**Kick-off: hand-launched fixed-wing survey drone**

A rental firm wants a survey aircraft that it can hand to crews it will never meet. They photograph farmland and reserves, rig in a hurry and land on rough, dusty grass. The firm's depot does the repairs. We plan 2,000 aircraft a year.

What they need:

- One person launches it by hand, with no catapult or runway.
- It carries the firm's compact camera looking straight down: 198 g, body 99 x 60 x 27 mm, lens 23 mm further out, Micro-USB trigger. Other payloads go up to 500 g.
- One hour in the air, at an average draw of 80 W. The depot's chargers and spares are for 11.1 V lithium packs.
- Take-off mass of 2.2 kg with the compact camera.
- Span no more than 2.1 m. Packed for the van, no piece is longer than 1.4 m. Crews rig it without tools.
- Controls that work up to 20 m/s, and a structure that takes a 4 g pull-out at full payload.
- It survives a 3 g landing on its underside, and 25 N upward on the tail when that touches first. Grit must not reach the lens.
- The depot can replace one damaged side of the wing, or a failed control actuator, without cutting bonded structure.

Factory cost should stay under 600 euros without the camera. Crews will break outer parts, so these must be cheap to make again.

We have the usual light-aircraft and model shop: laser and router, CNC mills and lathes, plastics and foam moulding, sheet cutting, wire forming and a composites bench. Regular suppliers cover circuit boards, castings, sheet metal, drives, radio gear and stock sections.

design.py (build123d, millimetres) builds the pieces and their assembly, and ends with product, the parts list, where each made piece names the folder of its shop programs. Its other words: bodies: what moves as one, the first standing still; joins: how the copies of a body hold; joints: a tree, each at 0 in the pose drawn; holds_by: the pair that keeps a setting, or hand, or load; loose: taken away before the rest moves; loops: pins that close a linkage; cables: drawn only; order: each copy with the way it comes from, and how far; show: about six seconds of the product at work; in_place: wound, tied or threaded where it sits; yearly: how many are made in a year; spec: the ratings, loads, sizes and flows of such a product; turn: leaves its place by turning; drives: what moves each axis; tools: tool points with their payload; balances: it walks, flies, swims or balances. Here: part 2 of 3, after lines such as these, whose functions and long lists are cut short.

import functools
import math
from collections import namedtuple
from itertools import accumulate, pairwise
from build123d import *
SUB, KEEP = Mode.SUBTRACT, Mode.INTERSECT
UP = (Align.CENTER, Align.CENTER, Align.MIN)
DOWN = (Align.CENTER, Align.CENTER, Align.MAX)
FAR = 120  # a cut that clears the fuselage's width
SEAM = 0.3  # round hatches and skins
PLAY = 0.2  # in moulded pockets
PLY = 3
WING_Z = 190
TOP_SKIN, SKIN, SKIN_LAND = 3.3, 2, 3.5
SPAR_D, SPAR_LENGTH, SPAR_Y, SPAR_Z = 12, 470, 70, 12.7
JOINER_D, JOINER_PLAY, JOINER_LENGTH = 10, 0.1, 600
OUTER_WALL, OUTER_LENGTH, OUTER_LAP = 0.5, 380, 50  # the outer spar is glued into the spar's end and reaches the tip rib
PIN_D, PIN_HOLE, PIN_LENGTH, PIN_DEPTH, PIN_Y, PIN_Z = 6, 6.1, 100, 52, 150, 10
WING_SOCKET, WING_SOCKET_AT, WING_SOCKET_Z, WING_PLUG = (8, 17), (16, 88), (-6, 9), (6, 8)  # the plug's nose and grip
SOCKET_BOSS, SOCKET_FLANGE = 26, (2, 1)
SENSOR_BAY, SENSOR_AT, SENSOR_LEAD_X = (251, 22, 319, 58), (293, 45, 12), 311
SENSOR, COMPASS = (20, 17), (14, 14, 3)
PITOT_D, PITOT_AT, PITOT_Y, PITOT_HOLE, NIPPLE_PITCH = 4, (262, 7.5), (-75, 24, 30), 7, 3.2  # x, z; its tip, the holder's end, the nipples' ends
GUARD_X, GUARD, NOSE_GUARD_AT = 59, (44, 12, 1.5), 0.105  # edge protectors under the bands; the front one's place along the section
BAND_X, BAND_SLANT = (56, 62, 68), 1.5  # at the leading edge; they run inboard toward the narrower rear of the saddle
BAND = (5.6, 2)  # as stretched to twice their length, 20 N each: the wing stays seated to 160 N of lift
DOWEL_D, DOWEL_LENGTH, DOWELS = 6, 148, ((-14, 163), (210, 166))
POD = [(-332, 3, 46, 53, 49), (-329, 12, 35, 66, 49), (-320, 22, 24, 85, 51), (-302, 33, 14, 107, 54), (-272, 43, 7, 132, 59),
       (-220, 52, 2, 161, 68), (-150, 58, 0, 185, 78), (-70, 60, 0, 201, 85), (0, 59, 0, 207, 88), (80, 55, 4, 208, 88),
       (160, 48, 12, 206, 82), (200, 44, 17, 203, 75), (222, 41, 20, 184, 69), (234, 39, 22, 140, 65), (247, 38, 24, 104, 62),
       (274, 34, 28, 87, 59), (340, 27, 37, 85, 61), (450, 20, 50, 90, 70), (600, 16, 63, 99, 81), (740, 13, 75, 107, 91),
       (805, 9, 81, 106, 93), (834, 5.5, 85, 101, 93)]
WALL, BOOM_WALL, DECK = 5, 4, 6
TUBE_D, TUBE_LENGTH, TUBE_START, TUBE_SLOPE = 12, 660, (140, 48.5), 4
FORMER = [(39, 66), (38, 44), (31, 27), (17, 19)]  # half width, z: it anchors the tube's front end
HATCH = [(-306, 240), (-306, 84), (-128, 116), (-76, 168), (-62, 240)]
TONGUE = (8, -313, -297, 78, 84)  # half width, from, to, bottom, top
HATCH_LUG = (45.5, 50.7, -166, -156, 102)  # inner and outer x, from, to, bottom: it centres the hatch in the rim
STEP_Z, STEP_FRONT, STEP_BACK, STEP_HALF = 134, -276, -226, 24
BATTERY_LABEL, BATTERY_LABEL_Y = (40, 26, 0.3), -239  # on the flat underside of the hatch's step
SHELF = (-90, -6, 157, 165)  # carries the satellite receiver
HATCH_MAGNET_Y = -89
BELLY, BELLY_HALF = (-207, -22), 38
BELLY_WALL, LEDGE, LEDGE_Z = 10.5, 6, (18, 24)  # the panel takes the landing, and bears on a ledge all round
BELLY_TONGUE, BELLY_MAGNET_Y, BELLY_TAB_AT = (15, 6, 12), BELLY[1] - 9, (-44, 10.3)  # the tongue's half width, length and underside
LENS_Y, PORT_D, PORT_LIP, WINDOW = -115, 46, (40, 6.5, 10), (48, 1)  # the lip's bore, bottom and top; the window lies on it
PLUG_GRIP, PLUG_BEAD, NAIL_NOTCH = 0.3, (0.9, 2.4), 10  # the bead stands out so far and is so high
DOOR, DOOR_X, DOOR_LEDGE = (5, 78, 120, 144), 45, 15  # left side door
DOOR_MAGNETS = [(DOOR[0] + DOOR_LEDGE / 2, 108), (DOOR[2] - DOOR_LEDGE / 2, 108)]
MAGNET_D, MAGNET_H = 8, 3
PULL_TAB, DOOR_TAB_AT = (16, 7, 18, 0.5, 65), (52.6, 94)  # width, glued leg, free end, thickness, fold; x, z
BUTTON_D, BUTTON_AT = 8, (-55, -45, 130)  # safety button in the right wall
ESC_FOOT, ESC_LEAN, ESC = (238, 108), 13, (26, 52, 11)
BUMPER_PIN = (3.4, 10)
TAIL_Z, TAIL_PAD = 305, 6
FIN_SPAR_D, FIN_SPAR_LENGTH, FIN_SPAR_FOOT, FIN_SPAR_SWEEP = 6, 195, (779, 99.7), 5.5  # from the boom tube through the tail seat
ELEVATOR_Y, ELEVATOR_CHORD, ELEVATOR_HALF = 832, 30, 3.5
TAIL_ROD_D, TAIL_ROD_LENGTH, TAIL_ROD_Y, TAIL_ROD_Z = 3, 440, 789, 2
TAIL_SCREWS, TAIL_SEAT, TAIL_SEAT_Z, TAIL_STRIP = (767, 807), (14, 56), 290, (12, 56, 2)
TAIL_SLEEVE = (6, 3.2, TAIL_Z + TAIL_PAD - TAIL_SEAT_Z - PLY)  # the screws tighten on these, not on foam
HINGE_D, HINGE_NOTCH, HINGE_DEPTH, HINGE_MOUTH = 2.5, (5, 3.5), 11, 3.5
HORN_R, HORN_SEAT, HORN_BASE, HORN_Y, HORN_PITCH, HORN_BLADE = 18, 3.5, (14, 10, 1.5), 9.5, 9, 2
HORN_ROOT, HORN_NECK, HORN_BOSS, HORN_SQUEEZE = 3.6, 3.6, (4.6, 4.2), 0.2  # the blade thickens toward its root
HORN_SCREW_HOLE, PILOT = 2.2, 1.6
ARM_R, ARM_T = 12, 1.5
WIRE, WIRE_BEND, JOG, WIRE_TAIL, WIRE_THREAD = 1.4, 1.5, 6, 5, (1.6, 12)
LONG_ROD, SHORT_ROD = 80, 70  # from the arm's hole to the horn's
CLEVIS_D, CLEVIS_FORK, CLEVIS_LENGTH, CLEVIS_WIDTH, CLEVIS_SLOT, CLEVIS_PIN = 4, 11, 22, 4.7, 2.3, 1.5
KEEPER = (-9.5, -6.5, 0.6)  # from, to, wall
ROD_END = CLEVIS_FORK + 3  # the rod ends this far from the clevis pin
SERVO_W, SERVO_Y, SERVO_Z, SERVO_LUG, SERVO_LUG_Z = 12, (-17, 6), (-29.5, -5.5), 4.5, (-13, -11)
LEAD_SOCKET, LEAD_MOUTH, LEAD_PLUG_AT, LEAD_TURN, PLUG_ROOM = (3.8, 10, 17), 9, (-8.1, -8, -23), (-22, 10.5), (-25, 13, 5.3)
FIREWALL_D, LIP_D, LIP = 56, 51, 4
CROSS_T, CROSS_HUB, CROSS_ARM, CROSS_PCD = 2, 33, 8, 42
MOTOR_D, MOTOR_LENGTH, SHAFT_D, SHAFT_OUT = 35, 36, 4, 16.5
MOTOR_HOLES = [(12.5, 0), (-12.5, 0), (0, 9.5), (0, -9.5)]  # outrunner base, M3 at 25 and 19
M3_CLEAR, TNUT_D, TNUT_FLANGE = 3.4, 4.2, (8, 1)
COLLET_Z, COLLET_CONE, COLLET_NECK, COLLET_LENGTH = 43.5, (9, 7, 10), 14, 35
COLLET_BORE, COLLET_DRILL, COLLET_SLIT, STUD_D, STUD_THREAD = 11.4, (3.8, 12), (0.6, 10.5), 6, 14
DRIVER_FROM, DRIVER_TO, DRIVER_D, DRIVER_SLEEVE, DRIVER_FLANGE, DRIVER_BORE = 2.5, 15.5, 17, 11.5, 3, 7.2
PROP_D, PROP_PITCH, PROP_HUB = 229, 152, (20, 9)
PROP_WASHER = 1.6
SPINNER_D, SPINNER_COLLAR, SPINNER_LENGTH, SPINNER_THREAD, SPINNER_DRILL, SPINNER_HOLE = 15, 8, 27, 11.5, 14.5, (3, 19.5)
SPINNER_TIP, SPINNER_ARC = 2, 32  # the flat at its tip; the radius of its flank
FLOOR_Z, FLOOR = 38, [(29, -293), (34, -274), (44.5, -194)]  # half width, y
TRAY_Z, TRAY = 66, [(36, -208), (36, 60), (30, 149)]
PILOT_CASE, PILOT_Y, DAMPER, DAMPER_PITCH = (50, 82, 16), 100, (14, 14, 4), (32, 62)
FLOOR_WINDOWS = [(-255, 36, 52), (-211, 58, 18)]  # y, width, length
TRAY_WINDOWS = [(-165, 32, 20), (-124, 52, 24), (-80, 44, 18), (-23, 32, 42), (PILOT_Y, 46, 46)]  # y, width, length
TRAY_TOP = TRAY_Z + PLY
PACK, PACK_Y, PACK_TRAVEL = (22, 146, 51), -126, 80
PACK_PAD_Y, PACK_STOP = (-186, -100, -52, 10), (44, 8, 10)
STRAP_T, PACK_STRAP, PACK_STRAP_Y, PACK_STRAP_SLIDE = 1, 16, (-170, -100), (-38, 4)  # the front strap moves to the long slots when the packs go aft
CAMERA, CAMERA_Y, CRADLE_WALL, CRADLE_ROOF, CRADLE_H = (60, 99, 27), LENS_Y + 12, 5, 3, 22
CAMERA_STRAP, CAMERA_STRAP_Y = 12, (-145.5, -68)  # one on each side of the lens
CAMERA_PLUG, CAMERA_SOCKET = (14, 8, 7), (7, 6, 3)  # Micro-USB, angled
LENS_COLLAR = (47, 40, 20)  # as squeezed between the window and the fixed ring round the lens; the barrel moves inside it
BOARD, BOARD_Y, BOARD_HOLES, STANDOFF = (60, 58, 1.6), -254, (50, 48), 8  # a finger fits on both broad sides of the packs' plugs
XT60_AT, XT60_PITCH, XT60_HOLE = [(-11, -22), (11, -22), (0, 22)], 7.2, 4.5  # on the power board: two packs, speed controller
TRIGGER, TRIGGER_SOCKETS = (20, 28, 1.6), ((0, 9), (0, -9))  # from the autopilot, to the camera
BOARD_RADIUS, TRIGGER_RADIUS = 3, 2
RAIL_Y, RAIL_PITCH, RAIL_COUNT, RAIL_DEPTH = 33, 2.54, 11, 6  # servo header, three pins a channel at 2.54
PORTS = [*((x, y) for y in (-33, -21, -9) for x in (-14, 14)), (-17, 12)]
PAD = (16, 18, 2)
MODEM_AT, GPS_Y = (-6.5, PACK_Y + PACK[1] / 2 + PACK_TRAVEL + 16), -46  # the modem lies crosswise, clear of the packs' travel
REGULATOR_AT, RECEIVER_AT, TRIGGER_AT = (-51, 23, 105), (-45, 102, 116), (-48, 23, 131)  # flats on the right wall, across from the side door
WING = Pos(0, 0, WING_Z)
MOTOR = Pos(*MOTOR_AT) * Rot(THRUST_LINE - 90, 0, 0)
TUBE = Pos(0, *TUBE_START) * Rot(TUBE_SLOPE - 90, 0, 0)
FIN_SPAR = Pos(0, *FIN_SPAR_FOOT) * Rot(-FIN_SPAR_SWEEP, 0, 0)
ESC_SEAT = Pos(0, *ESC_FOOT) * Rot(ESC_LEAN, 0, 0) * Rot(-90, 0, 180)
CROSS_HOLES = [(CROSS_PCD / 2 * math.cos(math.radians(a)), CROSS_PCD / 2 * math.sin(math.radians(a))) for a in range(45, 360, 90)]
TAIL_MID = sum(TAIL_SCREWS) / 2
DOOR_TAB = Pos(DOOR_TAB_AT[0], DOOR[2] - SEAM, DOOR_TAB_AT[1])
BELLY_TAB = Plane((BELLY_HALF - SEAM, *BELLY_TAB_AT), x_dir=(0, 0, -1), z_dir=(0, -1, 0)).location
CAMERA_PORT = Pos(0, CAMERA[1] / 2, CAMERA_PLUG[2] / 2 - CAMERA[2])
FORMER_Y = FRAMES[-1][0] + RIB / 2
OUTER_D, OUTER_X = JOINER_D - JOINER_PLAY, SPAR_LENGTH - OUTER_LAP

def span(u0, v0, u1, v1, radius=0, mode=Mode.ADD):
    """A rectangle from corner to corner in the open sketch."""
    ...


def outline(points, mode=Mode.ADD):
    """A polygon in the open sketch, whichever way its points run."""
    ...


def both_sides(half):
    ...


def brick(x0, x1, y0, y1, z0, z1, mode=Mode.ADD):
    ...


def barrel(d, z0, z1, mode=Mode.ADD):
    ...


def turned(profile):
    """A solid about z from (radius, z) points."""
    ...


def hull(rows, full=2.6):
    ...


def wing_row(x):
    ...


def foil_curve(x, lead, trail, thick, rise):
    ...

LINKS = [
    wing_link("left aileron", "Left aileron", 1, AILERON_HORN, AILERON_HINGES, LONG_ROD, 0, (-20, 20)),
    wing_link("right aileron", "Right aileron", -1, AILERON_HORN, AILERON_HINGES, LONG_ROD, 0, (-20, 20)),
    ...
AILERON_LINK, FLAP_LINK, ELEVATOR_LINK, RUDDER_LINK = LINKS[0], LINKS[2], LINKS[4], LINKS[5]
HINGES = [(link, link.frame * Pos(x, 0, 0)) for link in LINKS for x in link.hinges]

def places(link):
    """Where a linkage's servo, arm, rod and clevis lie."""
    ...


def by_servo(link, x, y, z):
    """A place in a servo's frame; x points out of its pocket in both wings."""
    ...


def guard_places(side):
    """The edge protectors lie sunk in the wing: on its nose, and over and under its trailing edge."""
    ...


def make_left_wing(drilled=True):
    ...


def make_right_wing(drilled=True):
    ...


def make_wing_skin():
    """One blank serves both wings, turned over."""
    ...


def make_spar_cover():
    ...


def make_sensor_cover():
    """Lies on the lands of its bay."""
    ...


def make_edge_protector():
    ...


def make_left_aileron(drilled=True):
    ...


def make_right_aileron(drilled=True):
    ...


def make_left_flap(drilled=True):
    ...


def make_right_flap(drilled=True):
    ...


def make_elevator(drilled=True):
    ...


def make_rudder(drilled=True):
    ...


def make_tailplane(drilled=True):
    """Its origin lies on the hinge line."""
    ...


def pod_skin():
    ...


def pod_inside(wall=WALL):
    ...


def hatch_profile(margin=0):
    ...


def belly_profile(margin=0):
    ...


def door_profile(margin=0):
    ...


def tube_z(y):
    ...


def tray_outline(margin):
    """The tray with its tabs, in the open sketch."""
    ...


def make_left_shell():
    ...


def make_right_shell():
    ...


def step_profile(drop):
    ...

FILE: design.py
@functools.cache
def make_nose_hatch():
    half, tip, root, low, high = TONGUE
    inner, outer, y0, y1, foot = HATCH_LUG
    with BuildPart() as room:
        add(pod_inside())
        extrude(step_profile(WALL), amount=FAR, both=True, mode=SUB)
        brick(-half, half, POD[0][0], root, 0, 200, SUB)
        brick(-8, 8, HATCH_MAGNET_Y - 8, HATCH_MAGNET_Y + 8, SHELF[3], 240, SUB)
        with Locations(Location(), Pos(-inner - FAR, 0, 0)):  # the lugs' roots
            brick(inner, FAR, y0, y1, 0, 240, SUB)
    with BuildPart() as hatch:
        add(pod_skin())
        # The flat step for a forward camera
        with BuildSketch(Plane.XY.offset(STEP_Z - 22)):
            span(-STEP_HALF - 3, STEP_FRONT - 4, STEP_HALF + 3, STEP_BACK, 12)
        with BuildSketch(Plane.XY.offset(STEP_Z + 1)):
            span(-STEP_HALF, STEP_FRONT, STEP_HALF, STEP_BACK, 10)
        loft()
        extrude(step_profile(0), amount=FAR, both=True, mode=SUB)
        add(room.part, mode=SUB)
        extrude(hatch_profile(SEAM), amount=FAR, both=True, mode=KEEP)
        # Air inlet in the step's rear wall
        with BuildSketch(Plane.XY.offset(STEP_Z - 10)):
            with Locations((0, STEP_BACK + 11)):
                SlotOverall(26, 8)
        extrude(amount=45, mode=SUB)
        # Front tongue, side lugs and rear magnet
        with BuildSketch(Plane.XZ.offset(-y0)):
            for side in (1, -1):
                outline([(side * x, z) for x, z in ((inner, foot), (outer - 2, foot), (outer, foot + 3), (outer, foot + 14), (inner, foot + 14))])
        extrude(amount=y0 - y1)
        brick(-half, half, tip, root, low, high - SEAM)
        brick(-half, half, HATCH[0][0] + SEAM, root, low, high + 6)
        with Locations((0, HATCH_MAGNET_Y, SHELF[3])):
            barrel(MAGNET_D + 0.1, -1, MAGNET_H, SUB)
    return hatch.part


def belly_hollow(wall=BELLY_WALL):
    """The dish in the panel's top, inside its rim."""
    with BuildPart() as hollow:
        add(pod_inside(wall))
        brick(LEDGE - BELLY_HALF, BELLY_HALF - LEDGE, BELLY[0] + LEDGE, BELLY_MAGNET_Y - 8, 0, LEDGE_Z[1], KEEP)
    return hollow.part


def port_profile(grip):
    """The port up to its lip, with the groove that the plug's bead snaps into."""
    r, (bead, height), top = PORT_D / 2, PLUG_BEAD, PORT_LIP[1]
    return [(0, -2), (r + grip, -2), (r + grip, top - height), (r + bead, top - height + 0.6), (r + bead, top - 1), (r - grip, top), (0, top)]


def make_belly_panel():
    """Its tongue goes in first, so it fits one way only and the ground can't peel it."""
    half, length, low = BELLY_TONGUE
    with BuildPart() as panel:
        add(pod_skin())
        extrude(belly_profile(SEAM), amount=LEDGE_Z[0] + 5, mode=KEEP)
        add(belly_hollow(), mode=SUB)
        # Tongue, magnet, the seat of the pull tab, and the lens port
        with BuildSketch(Plane.YZ):
            outline([(BELLY[0] + 1, low), (BELLY[0] + 1, LEDGE_Z[0]), (BELLY[0] - length, LEDGE_Z[0] - 2.5), (BELLY[0] - length, low)])
        extrude(amount=half, both=True)
        with Locations((0, BELLY_MAGNET_Y, LEDGE_Z[0])):
            barrel(MAGNET_D + 0.1, -MAGNET_H, 0, SUB)
        tab_seat(BELLY_TAB)
        with Locations((0, LENS_Y, 0)):
            add(turned(port_profile(0)), mode=SUB)
            barrel(PORT_LIP[0], 0, LEDGE_Z[0], SUB)
            barrel(WINDOW[0] + 2 * PLAY, PORT_LIP[2], LEDGE_Z[0], SUB)
    return panel.part


def make_lens_plug():
    """Covers the window on the ground and stops on the port's lip;"""
    with BuildPart() as plug:
        with Locations((0, LENS_Y, 0)):
            add(turned(port_profile(PLUG_GRIP)))
        add(pod_skin(), mode=KEEP)
        with Locations((0, LENS_Y + PORT_D / 2, 0)):
            barrel(NAIL_NOTCH, -2, 20, SUB)
    return plug.part


def tab_seat(place):
    """A pull tab's leg lies sunk in the edge of its lid."""
    width, _, _, thick, _ = PULL_TAB
    with Locations(place):
        brick(-20, 5, -thick, 1, -width / 2 - PLAY, width / 2 + PLAY, SUB)


def make_side_door():
    with BuildPart() as door:
        add(pod_skin())
        extrude(door_profile(SEAM), amount=FAR, mode=KEEP)
        with BuildSketch(Plane.YZ.offset(DOOR_X)):
            with Locations(*DOOR_MAGNETS):
                Circle(MAGNET_D / 2 + 0.05)
        extrude(amount=MAGNET_H, mode=SUB)
        with BuildSketch(Plane.YZ.offset(DOOR_X)):
            span(DOOR[0] + DOOR_LEDGE + 2, DOOR[1] + 6, DOOR[2] - DOOR_LEDGE - 12, DOOR[3] - 12, 6)
        extrude(amount=3, mode=SUB)
        tab_seat(DOOR_TAB)
    return door.part


def make_tail_bumper():
    """A rubber cap on the boom's end, which lands first."""
    y, half, low, high, mid = POD[-1]
    with BuildPart() as bumper:
        add(hull([(dy, half * f, (low - mid) * f, (high - mid) * f, 0) for dy, f in ((0, 1), (4, 0.94), (8, 0.78), (11, 0.52), (12.5, 0.22))]))
        Cylinder(BUMPER_PIN[0] / 2, BUMPER_PIN[1], rotation=(90, 0, 0), align=UP)
    return bumper.part


# ---------------------------------------------------------------- plywood and foam fittings
def make_firewall():
    with BuildPart() as firewall:
        with BuildSketch():
            Circle(FIREWALL_D / 2)
            for x, y in MOTOR_HOLES[::2]:  # clears the motor's screws and shaft
                SlotCenterToCenter(2 * (x + y), 8, rotation=90 * (y > x), mode=SUB)
            with Locations(*CROSS_HOLES):
                Circle(TNUT_D / 2, mode=SUB)
        extrude(amount=PLY)
    return firewall.part


def make_boom_former():
    """Glued to the last frame, under the tray. Its y is the aircraft's z."""
    z = tube_z(FORMER_Y + PLY / 2)
    with BuildPart() as former:
        with BuildSketch():
            outline(both_sides(FORMER))
            with Locations((0, z)):
                Circle(TUBE_D / 2 + 0.15, mode=SUB)
                with GridLocations(39, 0, 2, 1):
                    SlotOverall(24, 15, rotation=90, mode=SUB)
        extrude(amount=PLY)
    return former.part


def strap_slots(x, y, width):
    with Locations((x + 1.5, y), (-x - 1.5, y)):
        RectangleRounded(3, width + 2, 1, mode=SUB)


def windows(rows):
    for y, width, length in rows:
        with Locations((0, y)):
            RectangleRounded(width, length, 7, mode=SUB)


def make_nose_floor():
    with BuildPart() as floor:
        with BuildSketch():
            outline(both_sides(FLOOR))
            with Locations((0, BOARD_Y)):
                with GridLocations(*BOARD_HOLES, 2, 2):
                    Circle(M3_CLEAR / 2, mode=SUB)
            windows(FLOOR_WINDOWS)
        extrude(amount=PLY)
    return floor.part


def make_avionics_tray():
    """Carries the packs in front, the camera below them and the electronics behind."""
    with BuildPart() as tray:
        with BuildSketch():
            tray_outline(0)
            for y in CAMERA_STRAP_Y:
                strap_slots(CAMERA[0] / 2, y, CAMERA_STRAP)
            for y in PACK_STRAP_Y:
                strap_slots(PACK[0], y, PACK_STRAP)
            first, last = PACK_STRAP_SLIDE
            strap_slots(PACK[0], (first + last) / 2, last - first + PACK_STRAP)
            windows(TRAY_WINDOWS)
        extrude(amount=PLY)
    return tray.part


def make_battery_stop():
    """Takes the packs' push in a belly landing."""
    with BuildPart() as stop:
        with BuildSketch():
            RectangleRounded(*PACK_STOP[:2], 3)
        extrude(amount=PACK_STOP[2])
    return stop.part


def tail_plate(width, length, thick, hole, spar=False):
    with BuildPart() as plate:
        with BuildSketch():
            RectangleRounded(width, length, 3)
            with Locations(*((0, y - TAIL_MID) for y in TAIL_SCREWS)):
                Circle(hole / 2, mode=SUB)
            if spar:
                with Locations((0, FIN_SPAR_FOOT[0] + (TAIL_SEAT_Z + PLY / 2 - FIN_SPAR_FOOT[1]) * math.tan(math.radians(FIN_SPAR_SWEEP)) - TAIL_MID)):
                    Circle(FIN_SPAR_D / 2 + 0.15, mode=SUB)
        extrude(amount=thick)
    return plate.part


def make_tail_seat():
    return tail_plate(*TAIL_SEAT, PLY, TNUT_D, spar=True)


def make_tail_strip():
    return tail_plate(*TAIL_STRIP, M3_CLEAR)


def make_camera_cradle():
    """Hangs under the tray, open below."""
    with BuildPart() as cradle:
        with BuildSketch():
            RectangleRounded(CAMERA[0] + 2 * CRADLE_WALL, CAMERA[1] + 2 * CRADLE_WALL, 5)
        extrude(amount=-CRADLE_H)
        with BuildSketch(Plane.XY.offset(-CRADLE_ROOF)):
            RectangleRounded(CAMERA[0] + PLAY, CAMERA[1] + PLAY, 3)
        extrude(amount=-CRADLE_H, mode=SUB)
        with Locations(*((side * (CAMERA[0] / 2 + CRADLE_WALL), y - CAMERA_Y) for side in (-1, 1) for y in CAMERA_STRAP_Y)):  # the straps' ways
            Box(2 * CRADLE_WALL + PLAY, CAMERA_STRAP + 2, 3 * CRADLE_H, mode=SUB)
        with BuildSketch():  # the way of the packs' rear strap
            with Locations((0, PACK_STRAP_Y[1] - CAMERA_Y)):
                RectangleRounded(2 * PACK[0] + 8, PACK_STRAP + 6, 3)
        extrude(amount=-CRADLE_ROOF - 1, mode=SUB)
    return cradle.part


# ---------------------------------------------------------------- linkage parts
def make_horn(drilled=True):
    width, length, thick = HORN_BASE
    foot = -HORN_SEAT - thick
    with BuildPart() as horn:
        with BuildSketch(Plane.YZ):
            span(HORN_Y - length / 2, foot, HORN_Y + length / 2, -HORN_SEAT)
        extrude(amount=width / 2, both=True, taper=0.6)
        with BuildSketch(Plane.YZ):
            outline([(HORN_Y - length / 2 + 0.5, foot + 0.5), (HORN_Y + length / 2 - 0.5, foot + 0.5), (2.2, -HORN_R - 1.3), (-2.3, -HORN_R + 1.1)])
            with Locations((0, -HORN_R)):
                Circle(2.6)
                Circle(CLEVIS_PIN / 2 + 0.1, mode=SUB)
        extrude(amount=HORN_ROOT / 2, both=True)
        with BuildSketch(Plane.XZ):
            outline(both_sides([(width, 0), (width, foot), (HORN_ROOT / 2, foot), (HORN_BLADE / 2, HORN_NECK - HORN_R), (HORN_BLADE / 2, -2 * HORN_R)]))
        extrude(amount=2 * HORN_Y, both=True, mode=KEEP)
        if drilled:
            with Locations((0, HORN_Y, foot)):
                with GridLocations(HORN_PITCH, 0, 2, 1):
                    Cylinder(HORN_SCREW_HOLE / 2, 2 * thick + 1, mode=SUB)
    return horn.part


def make_backing_plate():
    """Its bosses pass through the foam and bear on the horn's base."""
    with BuildPart() as plate:
        with BuildSketch():
            RectangleRounded(*HORN_BASE[:2], 2)
        extrude(amount=HORN_BASE[2])
        with GridLocations(HORN_PITCH, 0, 2, 1):
            Cone(HORN_BOSS[0] / 2, HORN_BOSS[1] / 2, HORN_BASE[2] + 2 * HORN_SEAT, align=UP)
            Cylinder(PILOT / 2, 20, mode=SUB)
    return plate.part


def pushrod(centres):
    """A Z-bend through the arm at the origin, and a rolled thread that sets the length: the clevis is unsnapped and turned on it."""
    end, (thread_d, thread) = centres - ROD_END, WIRE_THREAD
    with BuildPart() as rod:
        with BuildLine():
            FilletPolyline((-WIRE_TAIL, -JOG / 2), (0, -JOG / 2), (0, JOG / 2), (end, JOG / 2), radius=WIRE_BEND)
        with BuildSketch(Plane.YZ.offset(-WIRE_TAIL)):
            with Locations((-JOG / 2, 0)):
                Circle(WIRE / 2)
        sweep()
        with Locations(Pos(end, JOG / 2, 0) * Rot(0, -90, 0)):
            barrel(thread_d, 0, thread)
    return rod.part


def make_long_pushrod():
    return pushrod(LONG_ROD)


def make_short_pushrod():
    return pushrod(SHORT_ROD)


# ---------------------------------------------------------------- motor mount and propeller adapter, bought with the motor
def make_motor_cross():
    with BuildPart() as cross:
        with BuildSketch():
            Circle(CROSS_HUB / 2)
            for angle in (45, 135):
                SlotCenterToCenter(CROSS_PCD, CROSS_ARM, rotation=angle)
            Circle(4.5, mode=SUB)
            with Locations(*MOTOR_HOLES, *CROSS_HOLES):
                Circle(M3_CLEAR / 2, mode=SUB)
        extrude(amount=CROSS_T)
    return cross.part


def cone_d(z):
    big, small, length = COLLET_CONE
    return big - (big - small) * z / length


def make_collet():
    big, small, length = COLLET_CONE
    with BuildPart() as collet:
        with BuildSketch(Plane.XZ):
            outline([(SHAFT_D / 2 + 0.3, 0), (big / 2, 0), (small / 2, length), (small / 2, COLLET_NECK), (STUD_D / 2, COLLET_NECK),
                     (STUD_D / 2, COLLET_LENGTH - 0.6), (STUD_D / 2 - 0.6, COLLET_LENGTH), (0, COLLET_LENGTH),
                     (0, COLLET_DRILL[1] + 0.3 * COLLET_DRILL[0]), (COLLET_DRILL[0] / 2, COLLET_DRILL[1]), (COLLET_DRILL[0] / 2, COLLET_BORE),
                     (SHAFT_D / 2, COLLET_BORE), (SHAFT_D / 2, 0.3)])
        revolve(axis=Axis.Z)
        Box(COLLET_SLIT[0], 2 * big, COLLET_SLIT[1], align=UP, mode=SUB)
    return collet.part


def make_drive_washer():
    """Shares the collet's origin; the nut draws the collet into its cone."""
    flange = DRIVER_TO - DRIVER_FLANGE
    throat = (COLLET_CONE[0] - DRIVER_BORE) / (COLLET_CONE[0] - COLLET_CONE[1]) * COLLET_CONE[2]
    with BuildPart() as washer:
        with BuildSketch(Plane.XZ):
            outline([(cone_d(DRIVER_FROM) / 2, DRIVER_FROM), (DRIVER_SLEEVE / 2 - 0.4, DRIVER_FROM), (DRIVER_SLEEVE / 2, DRIVER_FROM + 0.4),
                     (DRIVER_SLEEVE / 2, flange), (DRIVER_D / 2 - 0.4, flange), (DRIVER_D / 2, flange + 0.4), (DRIVER_D / 2, DRIVER_TO),
                     (DRIVER_BORE / 2, DRIVER_TO), (DRIVER_BORE / 2, throat)])
        revolve(axis=Axis.Z)
    return washer.part


def make_spinner():
    """The propeller turns anticlockwise as seen from behind, so its drag tightens this right-hand nut."""
    with BuildPart() as spinner:
        with BuildSketch(Plane.XZ):
            with BuildLine():
                Polyline((SPINNER_TIP / 2, SPINNER_LENGTH), (0, SPINNER_LENGTH), (0, 0), (SPINNER_D / 2 - 0.4, 0), (SPINNER_D / 2, 0.4), (SPINNER_D / 2, SPINNER_COLLAR))
                RadiusArc((SPINNER_D / 2, SPINNER_COLLAR), (SPINNER_TIP / 2, SPINNER_LENGTH), -SPINNER_ARC)
            make_face()
        revolve(axis=Axis.Z)
        barrel(STUD_D, 0, SPINNER_THREAD, SUB)
        add(turned([(0, 0), (STUD_D / 2 - 0.5, 0), (STUD_D / 2 - 0.5, SPINNER_DRILL), (0, SPINNER_DRILL + 1.5)]), mode=SUB)
        with Locations((0, 0, SPINNER_HOLE[1])):  # takes a tommy bar
            Cylinder(SPINNER_HOLE[0] / 2, SPINNER_D, rotation=(0, 90, 0), mode=SUB)
    return spinner.part


# ---------------------------------------------------------------- circuit boards
def make_power_board():
    with BuildPart() as board:
        with BuildSketch():
            RectangleRounded(*BOARD[:2], BOARD_RADIUS)
            with GridLocations(*BOARD_HOLES, 2, 2):
                Circle(1.6, mode=SUB)
            with Locations(*XT60_AT):
                with GridLocations(XT60_PITCH, 0, 2, 1):
                    Circle(XT60_HOLE / 2, mode=SUB)
        extrude(amount=BOARD[2])
    return board.part


def make_trigger_board():
    with BuildPart() as board:
        with BuildSketch():
            RectangleRounded(*TRIGGER[:2], TRIGGER_RADIUS)
        extrude(amount=TRIGGER[2])
    return board.part


# ---------------------------------------------------------------- bought parts
def make_tube(d, bore, length, edge=0.3):
    with BuildPart() as tube:
        Cylinder(d / 2, length, align=UP)
        chamfer(tube.edges().filter_by(GeomType.CIRCLE), edge)
        if bore:
            Cylinder(bore / 2, length, align=UP, mode=SUB)
    return tube.part


def make_pan_screw(d, length, head_d, head_h, point=0):
    """ISO 7045, or a tapping screw with its point."""
    tip = [(0.1 * d, -length), (d / 2, point - length)] if point else [(0.38 * d, -length), (d / 2, 0.12 * d - length)]
    with BuildPart() as screw:
        add(turned([(0, -length), *tip, (d / 2, 0), (head_d / 2, 0), (head_d / 2, 0.45 * head_h), (0.3 * head_d, head_h), (0, head_h)]))
        with Locations((0, 0, head_h)):
            for angle in (0, 90):
                Box(0.55 * head_d, 0.2 * d, head_h, rotation=(0, 0, angle), mode=SUB)
    return screw.part


def make_cap_screw(length):
    """ISO 4762 M3."""
    with BuildPart() as screw:
        add(turned([(0, -length), (1.15, -length), (1.5, 0.35 - length), (1.5, 0), (2.75, 0), (2.75, 2.7), (2.5, 3), (0, 3)]))
        with BuildSketch(Plane.XY.offset(3)):
            RegularPolygon(1.25, 6, major_radius=False)
        extrude(amount=-1.6, mode=SUB)
    return screw.part


def make_clevis():
    """Its pin lies along y at the origin and grows from one leg; the other leg springs over it. The rod comes from -x."""
    with BuildPart() as clevis:
        with BuildSketch(Plane.XZ):
            with Locations((-CLEVIS_FORK / 2, 0)):
                SlotCenterToCenter(CLEVIS_FORK, CLEVIS_D + 0.2)
        extrude(amount=CLEVIS_WIDTH / 2, both=True)
        with Locations(Rot(0, -90, 0)):
            barrel(CLEVIS_D - 0.2, CLEVIS_FORK, CLEVIS_LENGTH)
            barrel(WIRE_THREAD[0], CLEVIS_FORK - 1, CLEVIS_LENGTH, SUB)
        brick(-CLEVIS_FORK, CLEVIS_D, -CLEVIS_SLOT / 2, CLEVIS_SLOT / 2, -CLEVIS_D, CLEVIS_D, SUB)
        with Locations(Rot(-90, 0, 0)):
            barrel(CLEVIS_PIN + 0.1, 0, CLEVIS_WIDTH, SUB)
            barrel(CLEVIS_PIN, -CLEVIS_SLOT / 2, CLEVIS_WIDTH / 2 + 0.3)
    return clevis.part


def make_keeper():
    """Stretched over the clevis's legs, so that they stay shut."""
    start, end, wall = KEEPER
    width, height = CLEVIS_WIDTH - 0.1, CLEVIS_D + 0.1
    with BuildPart() as keeper:
        with BuildSketch(Plane.YZ.offset(start)):
            RectangleRounded(width + 2 * wall, height + 2 * wall, wall)
            Rectangle(width, height, mode=SUB)
        extrude(amount=end - start)
    return keeper.part


def make_damper():
    with BuildPart() as pad:
        with BuildSketch():
            RectangleRounded(*DAMPER[:2], 2)
        extrude(amount=DAMPER[2])
    return pad.part


def make_pull_tab():
    """Its leg is stuck to the lid's edge along -x; the free end folds toward +y."""
    width, leg, free, thick, fold = PULL_TAB
    with BuildPart() as tab:
        brick(-leg, 0, -thick, 0, -width / 2, width / 2)
        with Locations(Pos(0, -thick, 0) * Rot(0, 0, fold)):
            brick(0, free, 0, thick, -width / 2, width / 2)
    return tab.part


def make_tnut():
    """The three prongs that bite into the plywood are left off."""
    with BuildPart() as nut:
        barrel(TNUT_FLANGE[0], -TNUT_FLANGE[1], 0)
        barrel(TNUT_D, 0, PLY - 0.2)
        barrel(3, -TNUT_FLANGE[1], PLY, SUB)
    return nut.part


def make_standoff():
    with BuildPart() as post:
        with BuildSketch():
            RegularPolygon(2.75, 6, major_radius=False)
            Circle(1.5, mode=SUB)
        extrude(amount=STANDOFF)
    return post.part


def spline_points(grow):
    """Servo spline, 21 teeth on 4.8."""
    return [((2.4 - 0.3 * (k % 2) + grow) * math.cos(k * math.pi / 21), (2.4 - 0.3 * (k % 2) + grow) * math.sin(k * math.pi / 21)) for k in range(42)]


def make_servo_case():
    (y0, y1), (z0, z1) = SERVO_Y, SERVO_Z
    with BuildPart() as case:
        with BuildSketch(Plane.XY.offset(z0)):
            span(-SERVO_W / 2, y0, SERVO_W / 2, y1, 0.8)
        extrude(amount=z1 - z0 - 2)
        with BuildSketch(Plane.XY.offset(SERVO_LUG_Z[0])):
            span(-SERVO_W / 2, y0 - SERVO_LUG, SERVO_W / 2, y1 + SERVO_LUG, 1.5)
            with Locations((0, y0 - 2.5), (0, y1 + 2.5)):
                Circle(1, mode=SUB)
        extrude(amount=SERVO_LUG_Z[1] - SERVO_LUG_Z[0])
        with BuildSketch(Plane.XY.offset(z1 - 2)):  # gear cover
            Circle(5.7)
            with Locations((0, -6)):
                SlotCenterToCenter(6, 6, rotation=90)
        extrude(amount=3)
        barrel(4.9, z1 - 8, z1 + 1, SUB)
    return case.part


def make_servo_output():
    with BuildPart() as output:
        barrel(4.8, SERVO_Z[1] - 8, -3.7)
        with BuildSketch(Plane.XY.offset(-3.7)):
            outline(spline_points(0))
        extrude(amount=3.2)
        barrel(2, -5.5, 0, SUB)
    return output.part


def make_servo_arm():
    with BuildPart() as arm:
        with BuildSketch():
            outline([(0, -3), (ARM_R, -2), (ARM_R, 2), (0, 3)])
            with Locations((ARM_R, 0)):
                Circle(2)
            with Locations((ARM_R, 0), (ARM_R - 3, 0), (ARM_R - 6, 0)):
                Circle(WIRE / 2 + 0.1, mode=SUB)
        extrude(amount=ARM_T / 2, both=True)
        barrel(7, -3.6, ARM_T / 2)
        with BuildSketch(Plane.XY.offset(-3.7)):
            outline(spline_points(0.02))
        extrude(amount=3.2, mode=SUB)
        barrel(2.2, -1, ARM_T, SUB)
    return arm.part


def hinge_shank(way):
    r, start, end = HINGE_D / 2 - 0.05, 2, HINGE_NOTCH[1] + HINGE_DEPTH - 1
    barbs = [p for z in (6, 8.5) for p in ((r, z), (r - 0.3, z), (r, z + 0.8))]
    return turned([(0, start), (r, start), *barbs, (r, end - 2), (0.4, end), (0, end)]).moved(Rot(-90 * way, 0, 0))


def make_hinge_fork():
    with BuildPart() as fork:
        with BuildSketch(Plane.YZ):
            Circle(1.7)
            span(-HINGE_NOTCH[1], -1.4, 0, 1.4)
        extrude(amount=2, both=True)
        brick(-0.8, 0.8, -2, 2, -2, 2, SUB)
        Cylinder(0.5, 4, rotation=(0, 90, 0))
        add(hinge_shank(-1))
    return fork.part


def make_hinge_tongue():
    with BuildPart() as tongue:
        with BuildSketch(Plane.YZ):
            Circle(1.7)
            span(0, -0.9, 2.5, 0.9)
            Circle(0.53, mode=SUB)
        extrude(amount=0.75, both=True)
        add(hinge_shank(1))
    return tongue.part


def make_motor_stator():
    """Base, bearing tube and the twelve wound teeth of a 35 x 36 outrunner."""
    with BuildPart() as stator:
        add(turned([(SHAFT_D / 2 + 0.03, 0), (15, 0), (MOTOR_D / 2, 4), (MOTOR_D / 2, 7), (5.5, 7), (5.5, 29.9), (SHAFT_D / 2 + 0.03, 29.9)]))
        with BuildSketch(Plane.XY.offset(10)):
            Circle(8)
            with PolarLocations(11, 12):
                RectangleRounded(6.6, 3.8, 1)
            Circle(5, mode=SUB)
        extrude(amount=18)
        with Locations(*MOTOR_HOLES):
            barrel(3, 0, 6, SUB)
    return stator.part


def make_motor_rotor():
    """The bell with its fourteen magnets, and the shaft."""
    with BuildPart() as rotor:
        add(turned([(16.4, 7.6), (MOTOR_D / 2, 7.6), (MOTOR_D / 2, 31), (13, MOTOR_LENGTH - 1), (5, MOTOR_LENGTH - 1), (5, MOTOR_LENGTH), (0, MOTOR_LENGTH),
                    (0, 30), (5, 30), (5, 32.5), (12.5, 32.5), (16.4, 29.5)]))
        with PolarLocations(10.5, 6):
            barrel(6, 30, MOTOR_LENGTH, SUB)
        with BuildSketch(Plane.XY.offset(10)):
            with PolarLocations(15.7, 14):
                Rectangle(1.7, 5)
        extrude(amount=18)
        add(turned([(0, -2), (3.5, -2), (3.5, -0.1), (SHAFT_D / 2, -0.1), (SHAFT_D / 2, MOTOR_LENGTH + SHAFT_OUT - 0.3),
                    (SHAFT_D / 2 - 0.3, MOTOR_LENGTH + SHAFT_OUT), (0, MOTOR_LENGTH + SHAFT_OUT)]))
    return rotor.part


def make_propeller():
    """9 x 6 inch, two blades. Rows: radius, chord, thickness."""
    rows = [(7, 9, 6), (16, 13, 4.6), (30, 20, 3.4), (48, 24, 2.7), (68, 22, 2.1), (88, 16.5, 1.6), (104, 11, 1.2), (PROP_D / 2, 4.5, 0.8)]
    sections = []
    for r, chord, thick in rows:
        twist = min(math.degrees(math.atan(PROP_PITCH / (2 * math.pi * r))), 30 + r / 3)
        sections.append(Wire([Edge.make_ellipse(chord / 2, thick / 2)]).moved(Plane.YZ.offset(r).location * Rot(0, 0, -twist)))
    blade = Solid.make_loft(sections).moved(Pos(0, 0, PROP_HUB[1] / 2))
    with BuildPart() as propeller:
        barrel(PROP_HUB[0], 0, PROP_HUB[1])
        with PolarLocations(0, 2):
            add(blade)
        barrel(STUD_D + 0.1, 0, PROP_HUB[1], SUB)
    return propeller.part

def make_wing_band():
    """Hooked on both dowels and stretched over the wing; its two strands are drawn as one."""
    width, thick = BAND
    x, (front, rear) = BAND_X[0], DOWELS
    eye = DOWEL_D / 2
    curve = foil_curve(*wing_row(x))
    nose, upper, _ = guard_places(1)

    def across(guard, lift, back):
        ends = [(WING * guard * Pos(0, y, GUARD[2] + lift)).position for y in (-GUARD[1] / 2 - 0.2 * lift, GUARD[1] / 2 + back * lift)]
        return [(p.Y, p.Z) for p in ends]

    def line(lift):
        over = [p + Vector(0, -t.Z, t.Y) * lift for p, t in ((curve @ u, curve % u) for u in (0.16, 0.19, 0.23, 0.3, 0.4, 0.5, 0.6, 0.7, 0.78))]
        start = [(front[0] - eye - lift + 0.3, front[1] + 1.4), *across(nose, lift, 0.2)]
        top = across(upper, lift, 0.8)
        rest = [*top, (top[1][0], WING_Z - 0.3 * lift), (rear[0] + 0.87 * (eye + lift), rear[1] - 0.48 * (eye + lift))]
        return start, [(p.Y, p.Z + WING_Z) for p in over], rest

    with BuildPart() as band:
        with BuildSketch(Plane.YZ):
            with BuildLine():
                ends = []
                for start, over, rest in (line(0), line(thick)):
                    Polyline(*start, over[0])
                    Spline(*over)
                    Polyline(over[-1], *rest)
                    ends.append((start[0], rest[-1]))
                for a, b in zip(*ends):
                    Line(a, b)
            make_face()
            with Locations(*DOWELS):
                Circle(eye + thick + 0.1)
                Circle(eye, mode=SUB)
        extrude(amount=width / 2, both=True)
    return band.part


def make_strap(half, low, high, width):
    with BuildPart() as strap:
        with BuildSketch(Plane.XZ):
            span(-half - STRAP_T, low - STRAP_T, half + STRAP_T, high + STRAP_T, STRAP_T)
            span(-half, low, half, high, mode=SUB)
        extrude(amount=width / 2, both=True)
    return strap.part


def make_case(width, length, height, radius):
    """A shrink-wrapped or cased unit."""
    with BuildPart() as case:
        Box(width, length, height, align=UP)
        fillet(case.edges(), radius)
    return case.part


def make_pad():
    with BuildPart() as pad:
        Box(*PAD, align=UP)
    return pad.part


def make_battery_label():
    """It reads: pull both plugs after every landing; charge the packs only outside the aircraft, on a balance charger;
    scrap any that is swollen or has run flat."""
    with BuildPart() as label:
        Box(*BATTERY_LABEL, align=DOWN)
    return label.part


def make_speed_controller():
    width, length, height = ESC
    with BuildPart() as esc:
        with BuildSketch():
            span(-width / 2, 0, width / 2, length, 2)
        extrude(amount=height - 3)
        with Locations((0, length / 2 + 4, height - 3)):  # heat sink
            with GridLocations(3.4, 0, 7, 1):
                Box(1.4, length - 16, 3, align=UP)
    return esc.part


def make_camera():
    """A compact camera, lens down; its back is at z = 0."""
    with BuildPart() as camera:
        Box(*CAMERA, align=DOWN)
        fillet(camera.edges().filter_by(Axis.Z), 6)
        with Locations((0, LENS_Y - CAMERA_Y, -CAMERA[2])):
            for d, z in ((48, 5), (38, 14), (30, 23)):
                barrel(d, -z, 0)
            barrel(20, -23, -22, SUB)
        with Locations(CAMERA_PORT):
            Box(*CAMERA_SOCKET, align=(Align.CENTER, Align.MAX, Align.CENTER), mode=SUB)
    return camera.part


def make_camera_plug():
    with BuildPart() as plug:
        Box(*CAMERA_SOCKET, align=(Align.CENTER, Align.MAX, Align.CENTER))
        Box(*CAMERA_PLUG, align=(Align.CENTER, Align.MIN, Align.CENTER))
    return plug.part


RAIL_X = [(k - (RAIL_COUNT - 1) / 2) * RAIL_PITCH for k in range(RAIL_COUNT)]
PORT = (9, 4, 4)


def make_autopilot():
    height = PILOT_CASE[2]
    with BuildPart() as pilot:
        with BuildSketch():
            RectangleRounded(*PILOT_CASE[:2], 6)
        extrude(amount=height)
        chamfer(pilot.edges().group_by(Axis.Z)[-1], 1.5)
        with Locations((0, RAIL_Y, height - RAIL_DEPTH)):
            Box(RAIL_COUNT * RAIL_PITCH + 0.2, 8, RAIL_DEPTH, align=UP, mode=SUB)
            with GridLocations(RAIL_PITCH, RAIL_PITCH, RAIL_COUNT, 3):
                Box(0.64, 0.64, RAIL_DEPTH - 0.5, align=UP)
        with Locations(*((x, y, height) for x, y in PORTS)):
            Box(*PORT, align=DOWN, mode=SUB)
    return pilot.part


def make_servo_plug():
    with BuildPart() as plug:
        Box(2.4, 7.8, 14, align=UP)
        chamfer(plug.edges().filter_by(Axis.Z).group_by(Axis.X)[0], 0.6)  # the key
        with GridLocations(0, RAIL_PITCH, 1, 3):
            Box(0.64, 0.64, RAIL_DEPTH, align=UP, mode=SUB)
    return plug.part


def make_lead_socket():
    """The shrouded end of an extension lead; it shares its plug's origin."""
    thick, width, length = LEAD_SOCKET
    with BuildPart() as socket:
        with Locations((0, 0, LEAD_MOUTH)):
            Box(thick, width, length, align=DOWN)
        add(make_servo_plug(), mode=SUB)
    return socket.part


def make_signal_plug():
    with BuildPart() as plug:
        Box(*PORT, align=DOWN)
        Box(PORT[0] + 1, PORT[1], 2, align=UP)
    return plug.part


def xt60_profile(z, shrink):
    """XT60: two corners are cut, so that it goes in one way only."""
    u, v, cut = 7.8 - shrink, 4.1 - shrink, 2.6 - shrink / 2
    with BuildSketch(Plane.XY.offset(z)) as profile:
        outline([(-u + cut, -v), (u, -v), (u, v), (-u + cut, v), (-u, v - cut), (-u, -v + cut)])
    return profile.sketch


def make_xt60_socket():
    with BuildPart() as socket:
        extrude(xt60_profile(0, 0), amount=15)
        extrude(xt60_profile(7, 0.9), amount=8, mode=SUB)
        with GridLocations(XT60_PITCH, 0, 2, 1):
            barrel(XT60_HOLE - 0.2, -3.5, 0)
    return socket.part


def make_xt60_plug():
    with BuildPart() as plug:
        extrude(xt60_profile(7, 0.9), amount=8)
        extrude(xt60_profile(15, 0), amount=9)
    return plug.part


def wing_plug_nose():
    """One corner is cut, so that it goes in one way only."""
    u, v = WING_SOCKET[0] / 2 - 1, WING_SOCKET[1] / 2 - 1
    with BuildSketch(Plane.XY.offset(WING_SOCKET_Z[0])) as nose:
        outline([(-u, -v), (u, -v), (u, v - 2), (u - 2, v), (-u, v)])
    return nose.sketch


def make_wing_socket():
    """Its back and its flange bear on the wing's boss; the spar cover, glued to the boss, holds the flange against the pull."""
    low, high = WING_SOCKET_Z
    with BuildPart() as socket:
        with Locations((0, 0, low)):
            Box(*WING_SOCKET, high - low, align=UP)
        with Locations((0, 0, SKIN)):
            Box(WING_SOCKET[0] + 2 * SOCKET_FLANGE[0], WING_SOCKET[1], SOCKET_FLANGE[1], align=UP)
        extrude(wing_plug_nose(), amount=WING_PLUG[0], mode=SUB)
    return socket.part


def make_wing_plug():
    with BuildPart() as plug:
        extrude(wing_plug_nose(), amount=WING_PLUG[0])
        with Locations((0, 0, WING_SOCKET_Z[0])):
            Box(*WING_SOCKET, WING_PLUG[1], align=DOWN)
    return plug.part


def make_modem():
    with BuildPart() as modem:
        add(make_case(28, 53, 10, 2))
        with Locations((0, 26.5, 5)):  # SMA elbow and whip aerial
            brick(-4, 4, -1, 8, -4, 4)
            with Locations((0, 4, 0)):
                barrel(7, 0, 20)
                barrel(4.5, 20, 78)
    return modem.part


def make_receiver():
    """Its two aerials stand at right angles."""
    with BuildPart() as receiver:
        add(make_case(46, 27, 14, 1.5))
        with Locations(Pos(-21, 10, 12) * Rot(0, -90, 0), Pos(-20, 12, 9) * Rot(-90, 0, 0)):
            barrel(1.2, 0, 45)
    return receiver.part


def make_airspeed_sensor():
    with BuildPart() as sensor:
        Box(SENSOR[1], SENSOR[0], 1.6, align=UP)
        brick(-6, 6, -6, 5, 1.6, 8)
        with Locations(*(Pos(x, -6, 5) * Rot(90, 0, 0) for x in (-3, 3))):
            barrel(2, 0, 5)
    return sensor.part


def make_pitot():
    """Its holder plugs into the leading edge and pulls out forward; the static holes lie 55 mm ahead of the wing."""
    tip, end, nipples = PITOT_Y
    holder = PITOT_HOLE / 2 - 0.05
    with BuildPart() as pitot:
        add(turned([(0.6, tip), (1.2, tip), (PITOT_D / 2, tip + 3), (PITOT_D / 2, -8), (holder, 0), (holder, end - 1), (holder - 0.5, end), (0, end), (0, 0), (0.6, 0)]))
        with Locations((0, 0, tip + 20)):
            for turn in ((90, 0, 0), (0, 90, 0)):
                Cylinder(0.3, 2 * PITOT_D, rotation=turn, mode=SUB)
        with GridLocations(NIPPLE_PITCH, 0, 2, 1):
            barrel(1.8, end, nipples)
    return pitot.part


def make_safety_button():
    with BuildPart() as button:
        barrel(BUTTON_D, -13, 0)
        barrel(BUTTON_D + 3, 0, 1.5)
        barrel(5, 1.5, 3.5)
    return button.part


# ---------------------------------------------------------------- where things lie
ALONG_X = Rot(0, 90, 0)
FLIP = Rot(180, 0, 0)
OVER = Pos(0, 0, SKIN) * Rot(0, 180, 0)
COLLET = MOTOR * Pos(0, 0, COLLET_Z)
PROP_TOP = DRIVER_TO + PROP_HUB[1]
FLOOR_TOP = FLOOR_Z + PLY
BOARD_Z = FLOOR_TOP + STANDOFF
POWER_BOARD = Pos(0, BOARD_Y, BOARD_Z) * Rot(0, 0, 180)
BOARD_POSTS = [(i * BOARD_HOLES[0] / 2, BOARD_Y + j * BOARD_HOLES[1] / 2) for i in (-1, 1) for j in (-1, 1)]
XT60 = [POWER_BOARD * Pos(x, y, BOARD[2]) for x, y in XT60_AT]
PILOT_TOP = TRAY_TOP + DAMPER[2] + PILOT_CASE[2]
UNIT_Z = TRAY_TOP + PAD[2]
CAMERA_Z = TRAY_Z - CRADLE_ROOF
PACK_X, PACK_FRONT = (-PACK[0] / 2, PACK[0] / 2), PACK_Y - PACK[1] / 2
WING_PLUGS = [WING * Pos(side * WING_SOCKET_AT[0], WING_SOCKET_AT[1], 0) for side in (1, -1)]
SENSOR_SEAT = WING * Pos(*SENSOR_AT) * Rot(0, 0, 90) * FLIP
COMPASS_SEAT = WING * Pos(-SENSOR_AT[0], *SENSOR_AT[1:]) * FLIP
PITOT = WING * Pos(PITOT_AT[0], 0, PITOT_AT[1]) * Rot(-90, 0, 0)
CAMERA_SEAT = Pos(0, CAMERA_Y, CAMERA_Z)
LEAD_PLUGS = [by_servo(link, *LEAD_PLUG_AT) * Rot(-90, 0, 0) for link in LINKS]
ON_PAD = Pos(0, 0, PAD[2])
PADS = [Pos(*MODEM_AT, TRAY_TOP), *(Pos(*at) * ALONG_X for at in (REGULATOR_AT, RECEIVER_AT, TRIGGER_AT)), *(Pos(x, y, TRAY_TOP) for x in PACK_X for y in PACK_PAD_Y)]
MODEM, REGULATOR, RECEIVER, TRIGGER_SEAT = (pad * ON_PAD * Rot(0, 0, turn) for pad, turn in zip(PADS, (-90, 0, 90, 0)))
MAGNETS = [Pos(0, HATCH_MAGNET_Y, SHELF[3]), Pos(0, BELLY_MAGNET_Y, LEDGE_Z[0]) * FLIP, *(Pos(DOOR_X, y, z) * ALONG_X for y, z in DOOR_MAGNETS)]

if __name__ == "__main__":
    fit = [places(link) for link in LINKS]
    skin, cover, guard, band = make_wing_skin(), make_spar_cover(), make_edge_protector(), make_wing_band()
    spar, dowel = make_tube(SPAR_D, JOINER_D, SPAR_LENGTH), make_tube(DOWEL_D, 4, DOWEL_LENGTH)
    case, output, arm = make_servo_case(), make_servo_output(), make_servo_arm()
    horn, backing, clevis = make_horn(), make_backing_plate(), make_clevis()
    long_rod, short_rod = make_long_pushrod(), make_short_pushrod()
    fork, tongue, keeper = make_hinge_fork(), make_hinge_tongue(), make_keeper()
    arm_screw, horn_screw = make_pan_screw(2, 5, 4, 1.6), make_pan_screw(2, 8, 3.8, 1.66, 1.6)
    m3x6, m3x25, cap_screw = make_pan_screw(3, 6, 5.6, 2.4), make_pan_screw(3, 25, 5.6, 2.4), make_cap_screw(6)
    tnut, standoff, magnet = make_tnut(), make_standoff(), make_tube(MAGNET_D, 0, MAGNET_H)
    pack, pack_strap = make_case(*PACK, 3), make_strap(PACK[0], TRAY_Z, UNIT_Z + PACK[2], PACK_STRAP)
    pad, damper, socket, plug = make_pad(), make_damper(), make_xt60_socket(), make_xt60_plug()
    servo_plug, signal_plug, wing_socket, wing_plug = make_servo_plug(), make_signal_plug(), make_wing_socket(), make_wing_plug()
    sleeve, outer_spar = make_tube(*TAIL_SLEEVE), make_tube(OUTER_D, OUTER_D - 2 * OUTER_WALL, OUTER_LENGTH, 0.1)
    sensor_cover, lead_socket, pull_tab = make_sensor_cover(), make_lead_socket(), make_pull_tab()
    camera_strap = make_strap(CAMERA[0] / 2, CAMERA_Z - CAMERA[2], TRAY_TOP, CAMERA_STRAP)
    assembly = Compound(children=[
        Location() * make_left_shell(),  # Left shell-1
        Location() * make_right_shell(),  # Right shell-1
        Location() * make_nose_hatch(),  # Nose hatch-1
        Pos(0, BATTERY_LABEL_Y, STEP_Z - WALL) * make_battery_label(),  # Battery label-1
        Location() * make_belly_panel(),  # Belly panel-1
        Location() * make_lens_plug(),  # Lens plug-1
        Pos(0, LENS_Y, PORT_LIP[2]) * make_tube(WINDOW[0], 0, WINDOW[1], 0.1),  # Lens window-1
        Pos(0, LENS_Y, PORT_LIP[2] + WINDOW[1]) * make_tube(*LENS_COLLAR),  # Lens collar-1
        BELLY_TAB * pull_tab,  # Belly tab-1
        Location() * make_side_door(),  # Side door-1
        DOOR_TAB * pull_tab,  # Door tab-1
        Pos(0, POD[-1][0], POD[-1][4]) * make_tail_bumper(),  # Tail bumper-1
        *[place * Pos(0, 0, -MAGNET_H) * magnet for place in MAGNETS],  # Frame magnet
        *[place * magnet for place in MAGNETS],  # Hatch magnet
        TUBE * make_tube(TUBE_D, TUBE_D - 2, TUBE_LENGTH),  # Boom tube-1
        Pos(0, FORMER_Y + PLY, 0) * Rot(90, 0, 0) * make_boom_former(),  # Boom former-1
        FIN_SPAR * make_tube(FIN_SPAR_D, FIN_SPAR_D - 2, FIN_SPAR_LENGTH),  # Fin spar-1
        *[Pos(-DOWEL_LENGTH / 2, y, z) * ALONG_X * dowel for y, z in DOWELS],  # Wing dowel
        WING * make_left_wing(),  # Left wing-1
        WING * make_right_wing(),  # Right wing-1
        *[WING * turn * skin for turn in (Location(), OVER)],  # Wing skin
        *[WING * turn * cover for turn in (Location(), OVER)],  # Spar cover
        *[WING * turn * sensor_cover for turn in (Location(), OVER)],  # Sensor cover
        *[WING * Pos(x, SPAR_Y, SPAR_Z) * ALONG_X * spar for x in (0, -SPAR_LENGTH)],  # Spar
        *[WING * Pos(x, SPAR_Y, SPAR_Z) * ALONG_X * outer_spar for x in (OUTER_X, -OUTER_X - OUTER_LENGTH)],  # Outer spar
        WING * Pos(-JOINER_LENGTH / 2, SPAR_Y, SPAR_Z) * ALONG_X * make_tube(JOINER_D - JOINER_PLAY, JOINER_D - 2, JOINER_LENGTH),  # Joiner-1
        WING * Pos(-PIN_LENGTH / 2, PIN_Y, PIN_Z) * ALONG_X * make_tube(PIN_D, 4, PIN_LENGTH),  # Wing pin-1
        *[WING * place * guard for side in (1, -1) for place in guard_places(side)],  # Edge protector
        *[place * wing_socket for place in WING_PLUGS],  # Wing socket
        *[place * wing_plug for place in WING_PLUGS],  # Wing plug
        *[Pos(side * x, 0, 0) * Rot(0, 0, side * BAND_SLANT) * band for side in (1, -1) for x in BAND_X],  # Wing band
        LINKS[0].frame * make_left_aileron(),  # Left aileron-1
        LINKS[1].frame * make_right_aileron(),  # Right aileron-1
        LINKS[2].frame * make_left_flap(),  # Left flap-1
        LINKS[3].frame * make_right_flap(),  # Right flap-1
        ELEVATOR_LINK.frame * make_elevator(),  # Elevator-1
        RUDDER_LINK.frame * make_rudder(),  # Rudder-1
        Pos(0, ELEVATOR_Y, TAIL_Z) * make_tailplane(),  # Tailplane-1
        Pos(-TAIL_ROD_LENGTH / 2, TAIL_ROD_Y, TAIL_Z + TAIL_ROD_Z) * ALONG_X * make_tube(TAIL_ROD_D, 0, TAIL_ROD_LENGTH),  # Tail rod-1
        Pos(0, TAIL_MID, TAIL_SEAT_Z) * make_tail_seat(),  # Tail seat-1
        Pos(0, TAIL_MID, TAIL_Z + TAIL_PAD) * make_tail_strip(),  # Tail strip-1
        *[Pos(0, y, TAIL_SEAT_Z + PLY) * sleeve for y in TAIL_SCREWS],  # Tail sleeve
        *[Pos(0, y, TAIL_Z + TAIL_PAD + TAIL_STRIP[2]) * m3x25 for y in TAIL_SCREWS],  # Tail screw
        *[place * fork for _, place in HINGES],  # Hinge fork
        *[place * tongue for _, place in HINGES],  # Hinge tongue
        *[at.servo * case for at in fit],  # Servo case
        *[at.arm * output for at in fit],  # Servo output
        *[at.arm * arm for at in fit],  # Servo arm
        *[at.arm * Pos(0, 0, ARM_T / 2) * arm_screw for at in fit],  # Arm screw
        *[at.rod * long_rod for at in fit[:2]],  # Long pushrod
        *[at.rod * short_rod for at in fit[2:]],  # Short pushrod
        *[at.clevis * clevis for at in fit],  # Clevis
        *[at.clevis * keeper for at in fit],  # Clevis keeper
        *[link.frame * horn for link in LINKS],  # Horn
        *[link.frame * Pos(0, HORN_Y, HORN_SEAT + HORN_BASE[2]) * FLIP * backing for link in LINKS],  # Backing plate
        *[link.frame * Pos(i * HORN_PITCH / 2, HORN_Y, -HORN_SEAT - HORN_BASE[2]) * FLIP * horn_screw for link in LINKS for i in (-1, 1)],  # Horn screw
        MOTOR * Pos(0, 0, -PLY) * make_firewall(),  # Firewall-1
        *[place * tnut for place in [*(MOTOR * Pos(x, y, -PLY) for x, y in CROSS_HOLES), *(Pos(0, y, TAIL_SEAT_Z) for y in TAIL_SCREWS)]],  # T-nut
        MOTOR * make_motor_cross(),  # Motor cross-1
        *[MOTOR * Pos(x, y, 0) * FLIP * m3x6 for x, y in MOTOR_HOLES],  # Motor screw
        *[MOTOR * Pos(x, y, CROSS_T) * cap_screw for x, y in CROSS_HOLES],  # Cross screw
        MOTOR * Pos(0, 0, CROSS_T) * make_motor_stator(),  # Motor stator-1
        MOTOR * Pos(0, 0, CROSS_T) * make_motor_rotor(),  # Motor rotor-1
        COLLET * make_collet(),  # Collet-1
        COLLET * make_drive_washer(),  # Drive washer-1
        COLLET * Pos(0, 0, DRIVER_TO) * make_propeller(),  # Propeller-1
        COLLET * Pos(0, 0, PROP_TOP) * make_tube(12, 6.4, PROP_WASHER),  # Propeller washer-1
        COLLET * Pos(0, 0, PROP_TOP + PROP_WASHER) * make_spinner(),  # Spinner-1
        ESC_SEAT * make_speed_controller(),  # Speed controller-1
        Pos(0, 0, FLOOR_Z) * make_nose_floor(),  # Nose floor-1
        *[Pos(x, PACK_Y, UNIT_Z) * pack for x in PACK_X],  # Battery
        Pos(0, PACK_FRONT - PACK_STOP[1] / 2, TRAY_TOP) * make_battery_stop(),  # Battery stop-1
        *[Pos(0, y, 0) * pack_strap for y in PACK_STRAP_Y],  # Battery strap
        Pos(0, 0, TRAY_Z) * make_avionics_tray(),  # Avionics tray-1
        Pos(0, CAMERA_Y, TRAY_Z) * make_camera_cradle(),  # Camera cradle-1
        CAMERA_SEAT * make_camera(),  # Camera-1
        CAMERA_SEAT * CAMERA_PORT * make_camera_plug(),  # Camera plug-1
        *[Pos(0, y, 0) * camera_strap for y in CAMERA_STRAP_Y],  # Camera strap
        *[Pos(x, y, FLOOR_TOP) * standoff for x, y in BOARD_POSTS],  # Standoff
        *[Pos(x, y, z) * turn * m3x6 for z, turn in ((FLOOR_Z, FLIP), (BOARD_Z + BOARD[2], Location())) for x, y in BOARD_POSTS],  # Board screw
        POWER_BOARD * make_power_board(),  # Power board-1
        *[place * socket for place in XT60],  # Power socket
        *[place * plug for place in XT60],  # Power plug
        *[Pos(i * DAMPER_PITCH[0] / 2, PILOT_Y + j * DAMPER_PITCH[1] / 2, TRAY_TOP) * damper for i in (-1, 1) for j in (-1, 1)],  # Damper
        Pos(0, PILOT_Y, TRAY_TOP + DAMPER[2]) * make_autopilot(),  # Autopilot-1
        *[Pos(x, PILOT_Y + RAIL_Y, PILOT_TOP - RAIL_DEPTH) * servo_plug for x in RAIL_X],  # Servo plug
        *[place * servo_plug for place in LEAD_PLUGS],  # Servo plug
        *[place * lead_socket for place in LEAD_PLUGS],  # Lead socket
        *[Pos(x, PILOT_Y + y, PILOT_TOP) * signal_plug for x, y in PORTS],  # Signal plug
        *[place * pad for place in PADS],  # Pad
        MODEM * make_modem(),  # Modem-1
        REGULATOR * make_case(20, 42, 9, 2),  # Servo regulator-1
        RECEIVER * make_receiver(),  # Receiver-1
        TRIGGER_SEAT * make_trigger_board(),  # Trigger board-1
        Pos(0, GPS_Y, SHELF[3]) * make_case(38, 38, 9, 3),  # Satellite receiver-1
        Pos(0, GPS_Y, SHELF[2]) * FLIP * make_tube(22, 0, 5),  # Buzzer-1
        SENSOR_SEAT * make_airspeed_sensor(),  # Airspeed sensor-1
        COMPASS_SEAT * make_case(*COMPASS, 0.5),  # Compass-1
        PITOT * make_pitot(),  # Pitot tube-1
        Pos(*BUTTON_AT) * Rot(0, -90, 0) * make_safety_button(),  # Safety button-1
    ])


# ---------------------------------------------------------------- wiring
def lead(d, finish, *corners):
    """A cable along straight runs, bent at three and a half diameters or what the runs allow."""
    points = [Vector(c) for c in corners]
    runs = [b - a for a, b in pairwise(points)]
    through = [(points[0], runs[0])]
    for k, (before, after) in enumerate(pairwise(runs)):
        room = min(before.length * (0.49 if k else 0.98), after.length * (0.49 if k < len(runs) - 2 else 0.98))
        reach = min(max(3.6 * d, 7) * math.tan(math.radians(before.get_angle(after)) / 2) + 1, room)
        through += [(points[k + 1] - before.normalized() * reach, before), (points[k + 1] + after.normalized() * reach, after)]
    through.append((points[-1], runs[-1]))
    return {"d": d, "finish": finish, "through": [["frame", [round(v, 2) for v in p], [round(v, 3) for v in way.normalized()]] for p, way in through]}


def ribbon(d, colours, across, *corners):
    """Cores side by side along one route; at its last corner they lie along across."""
    points, side = [Vector(c) for c in reversed(corners)], Vector(across)
    ways = [(b - a).normalized() for a, b in pairwise(points)]
    shifts = [side]
    for before, after in pairwise(ways):
        slip = side.dot(after) / (1 + before.dot(after))
        shifts.append(side - before * slip)
        side -= (before + after) * slip
    shifts.append(side)
    return [lead(d, f"{colour} plastic", *reversed([p + shift * d * (k - (len(colours) - 1) / 2) for p, shift in zip(points, shifts)])) for k, colour in enumerate(colours)]


def on(place, x, y, z):
    return (place * Pos(x, y, z)).position


def to_rail(colours, channel, height, *route, d=None):
    """A lead that comes down into a servo plug."""
    x, y = RAIL_X[channel], PILOT_Y + RAIL_Y
    return ribbon(d or SERVO_CORE, colours, (0, 1, 0), *route, (x, y, height), (x, y, PILOT_TOP - RAIL_DEPTH + 14))


def to_port(cores, port, height, *route):
    """A lead that comes down into a signal plug."""
    x, y = PORTS[port]
    return ribbon(SIGNAL_CORE, ["red", *["black"] * (cores - 1)], (1, 0, 0), *route, (x, PILOT_Y + y, height), (x, PILOT_Y + y, PILOT_TOP + 2))


def servo_lead(link):
    """The servo's own lead, from its case round to its plug; the rest of its length is folded into the recess."""
    servo, (x, _, z) = places(link).servo, LEAD_PLUG_AT
    corners = [(0, SERVO_Y[1]), (0, LEAD_TURN[1]), (x, LEAD_TURN[1]), (x, SERVO_Y[1])]
    return ribbon(SERVO_CORE, SERVO_CORES, on(servo, 0, 0, 1) - servo.position, *(by_servo(link, u, v, z).position for u, v in corners))
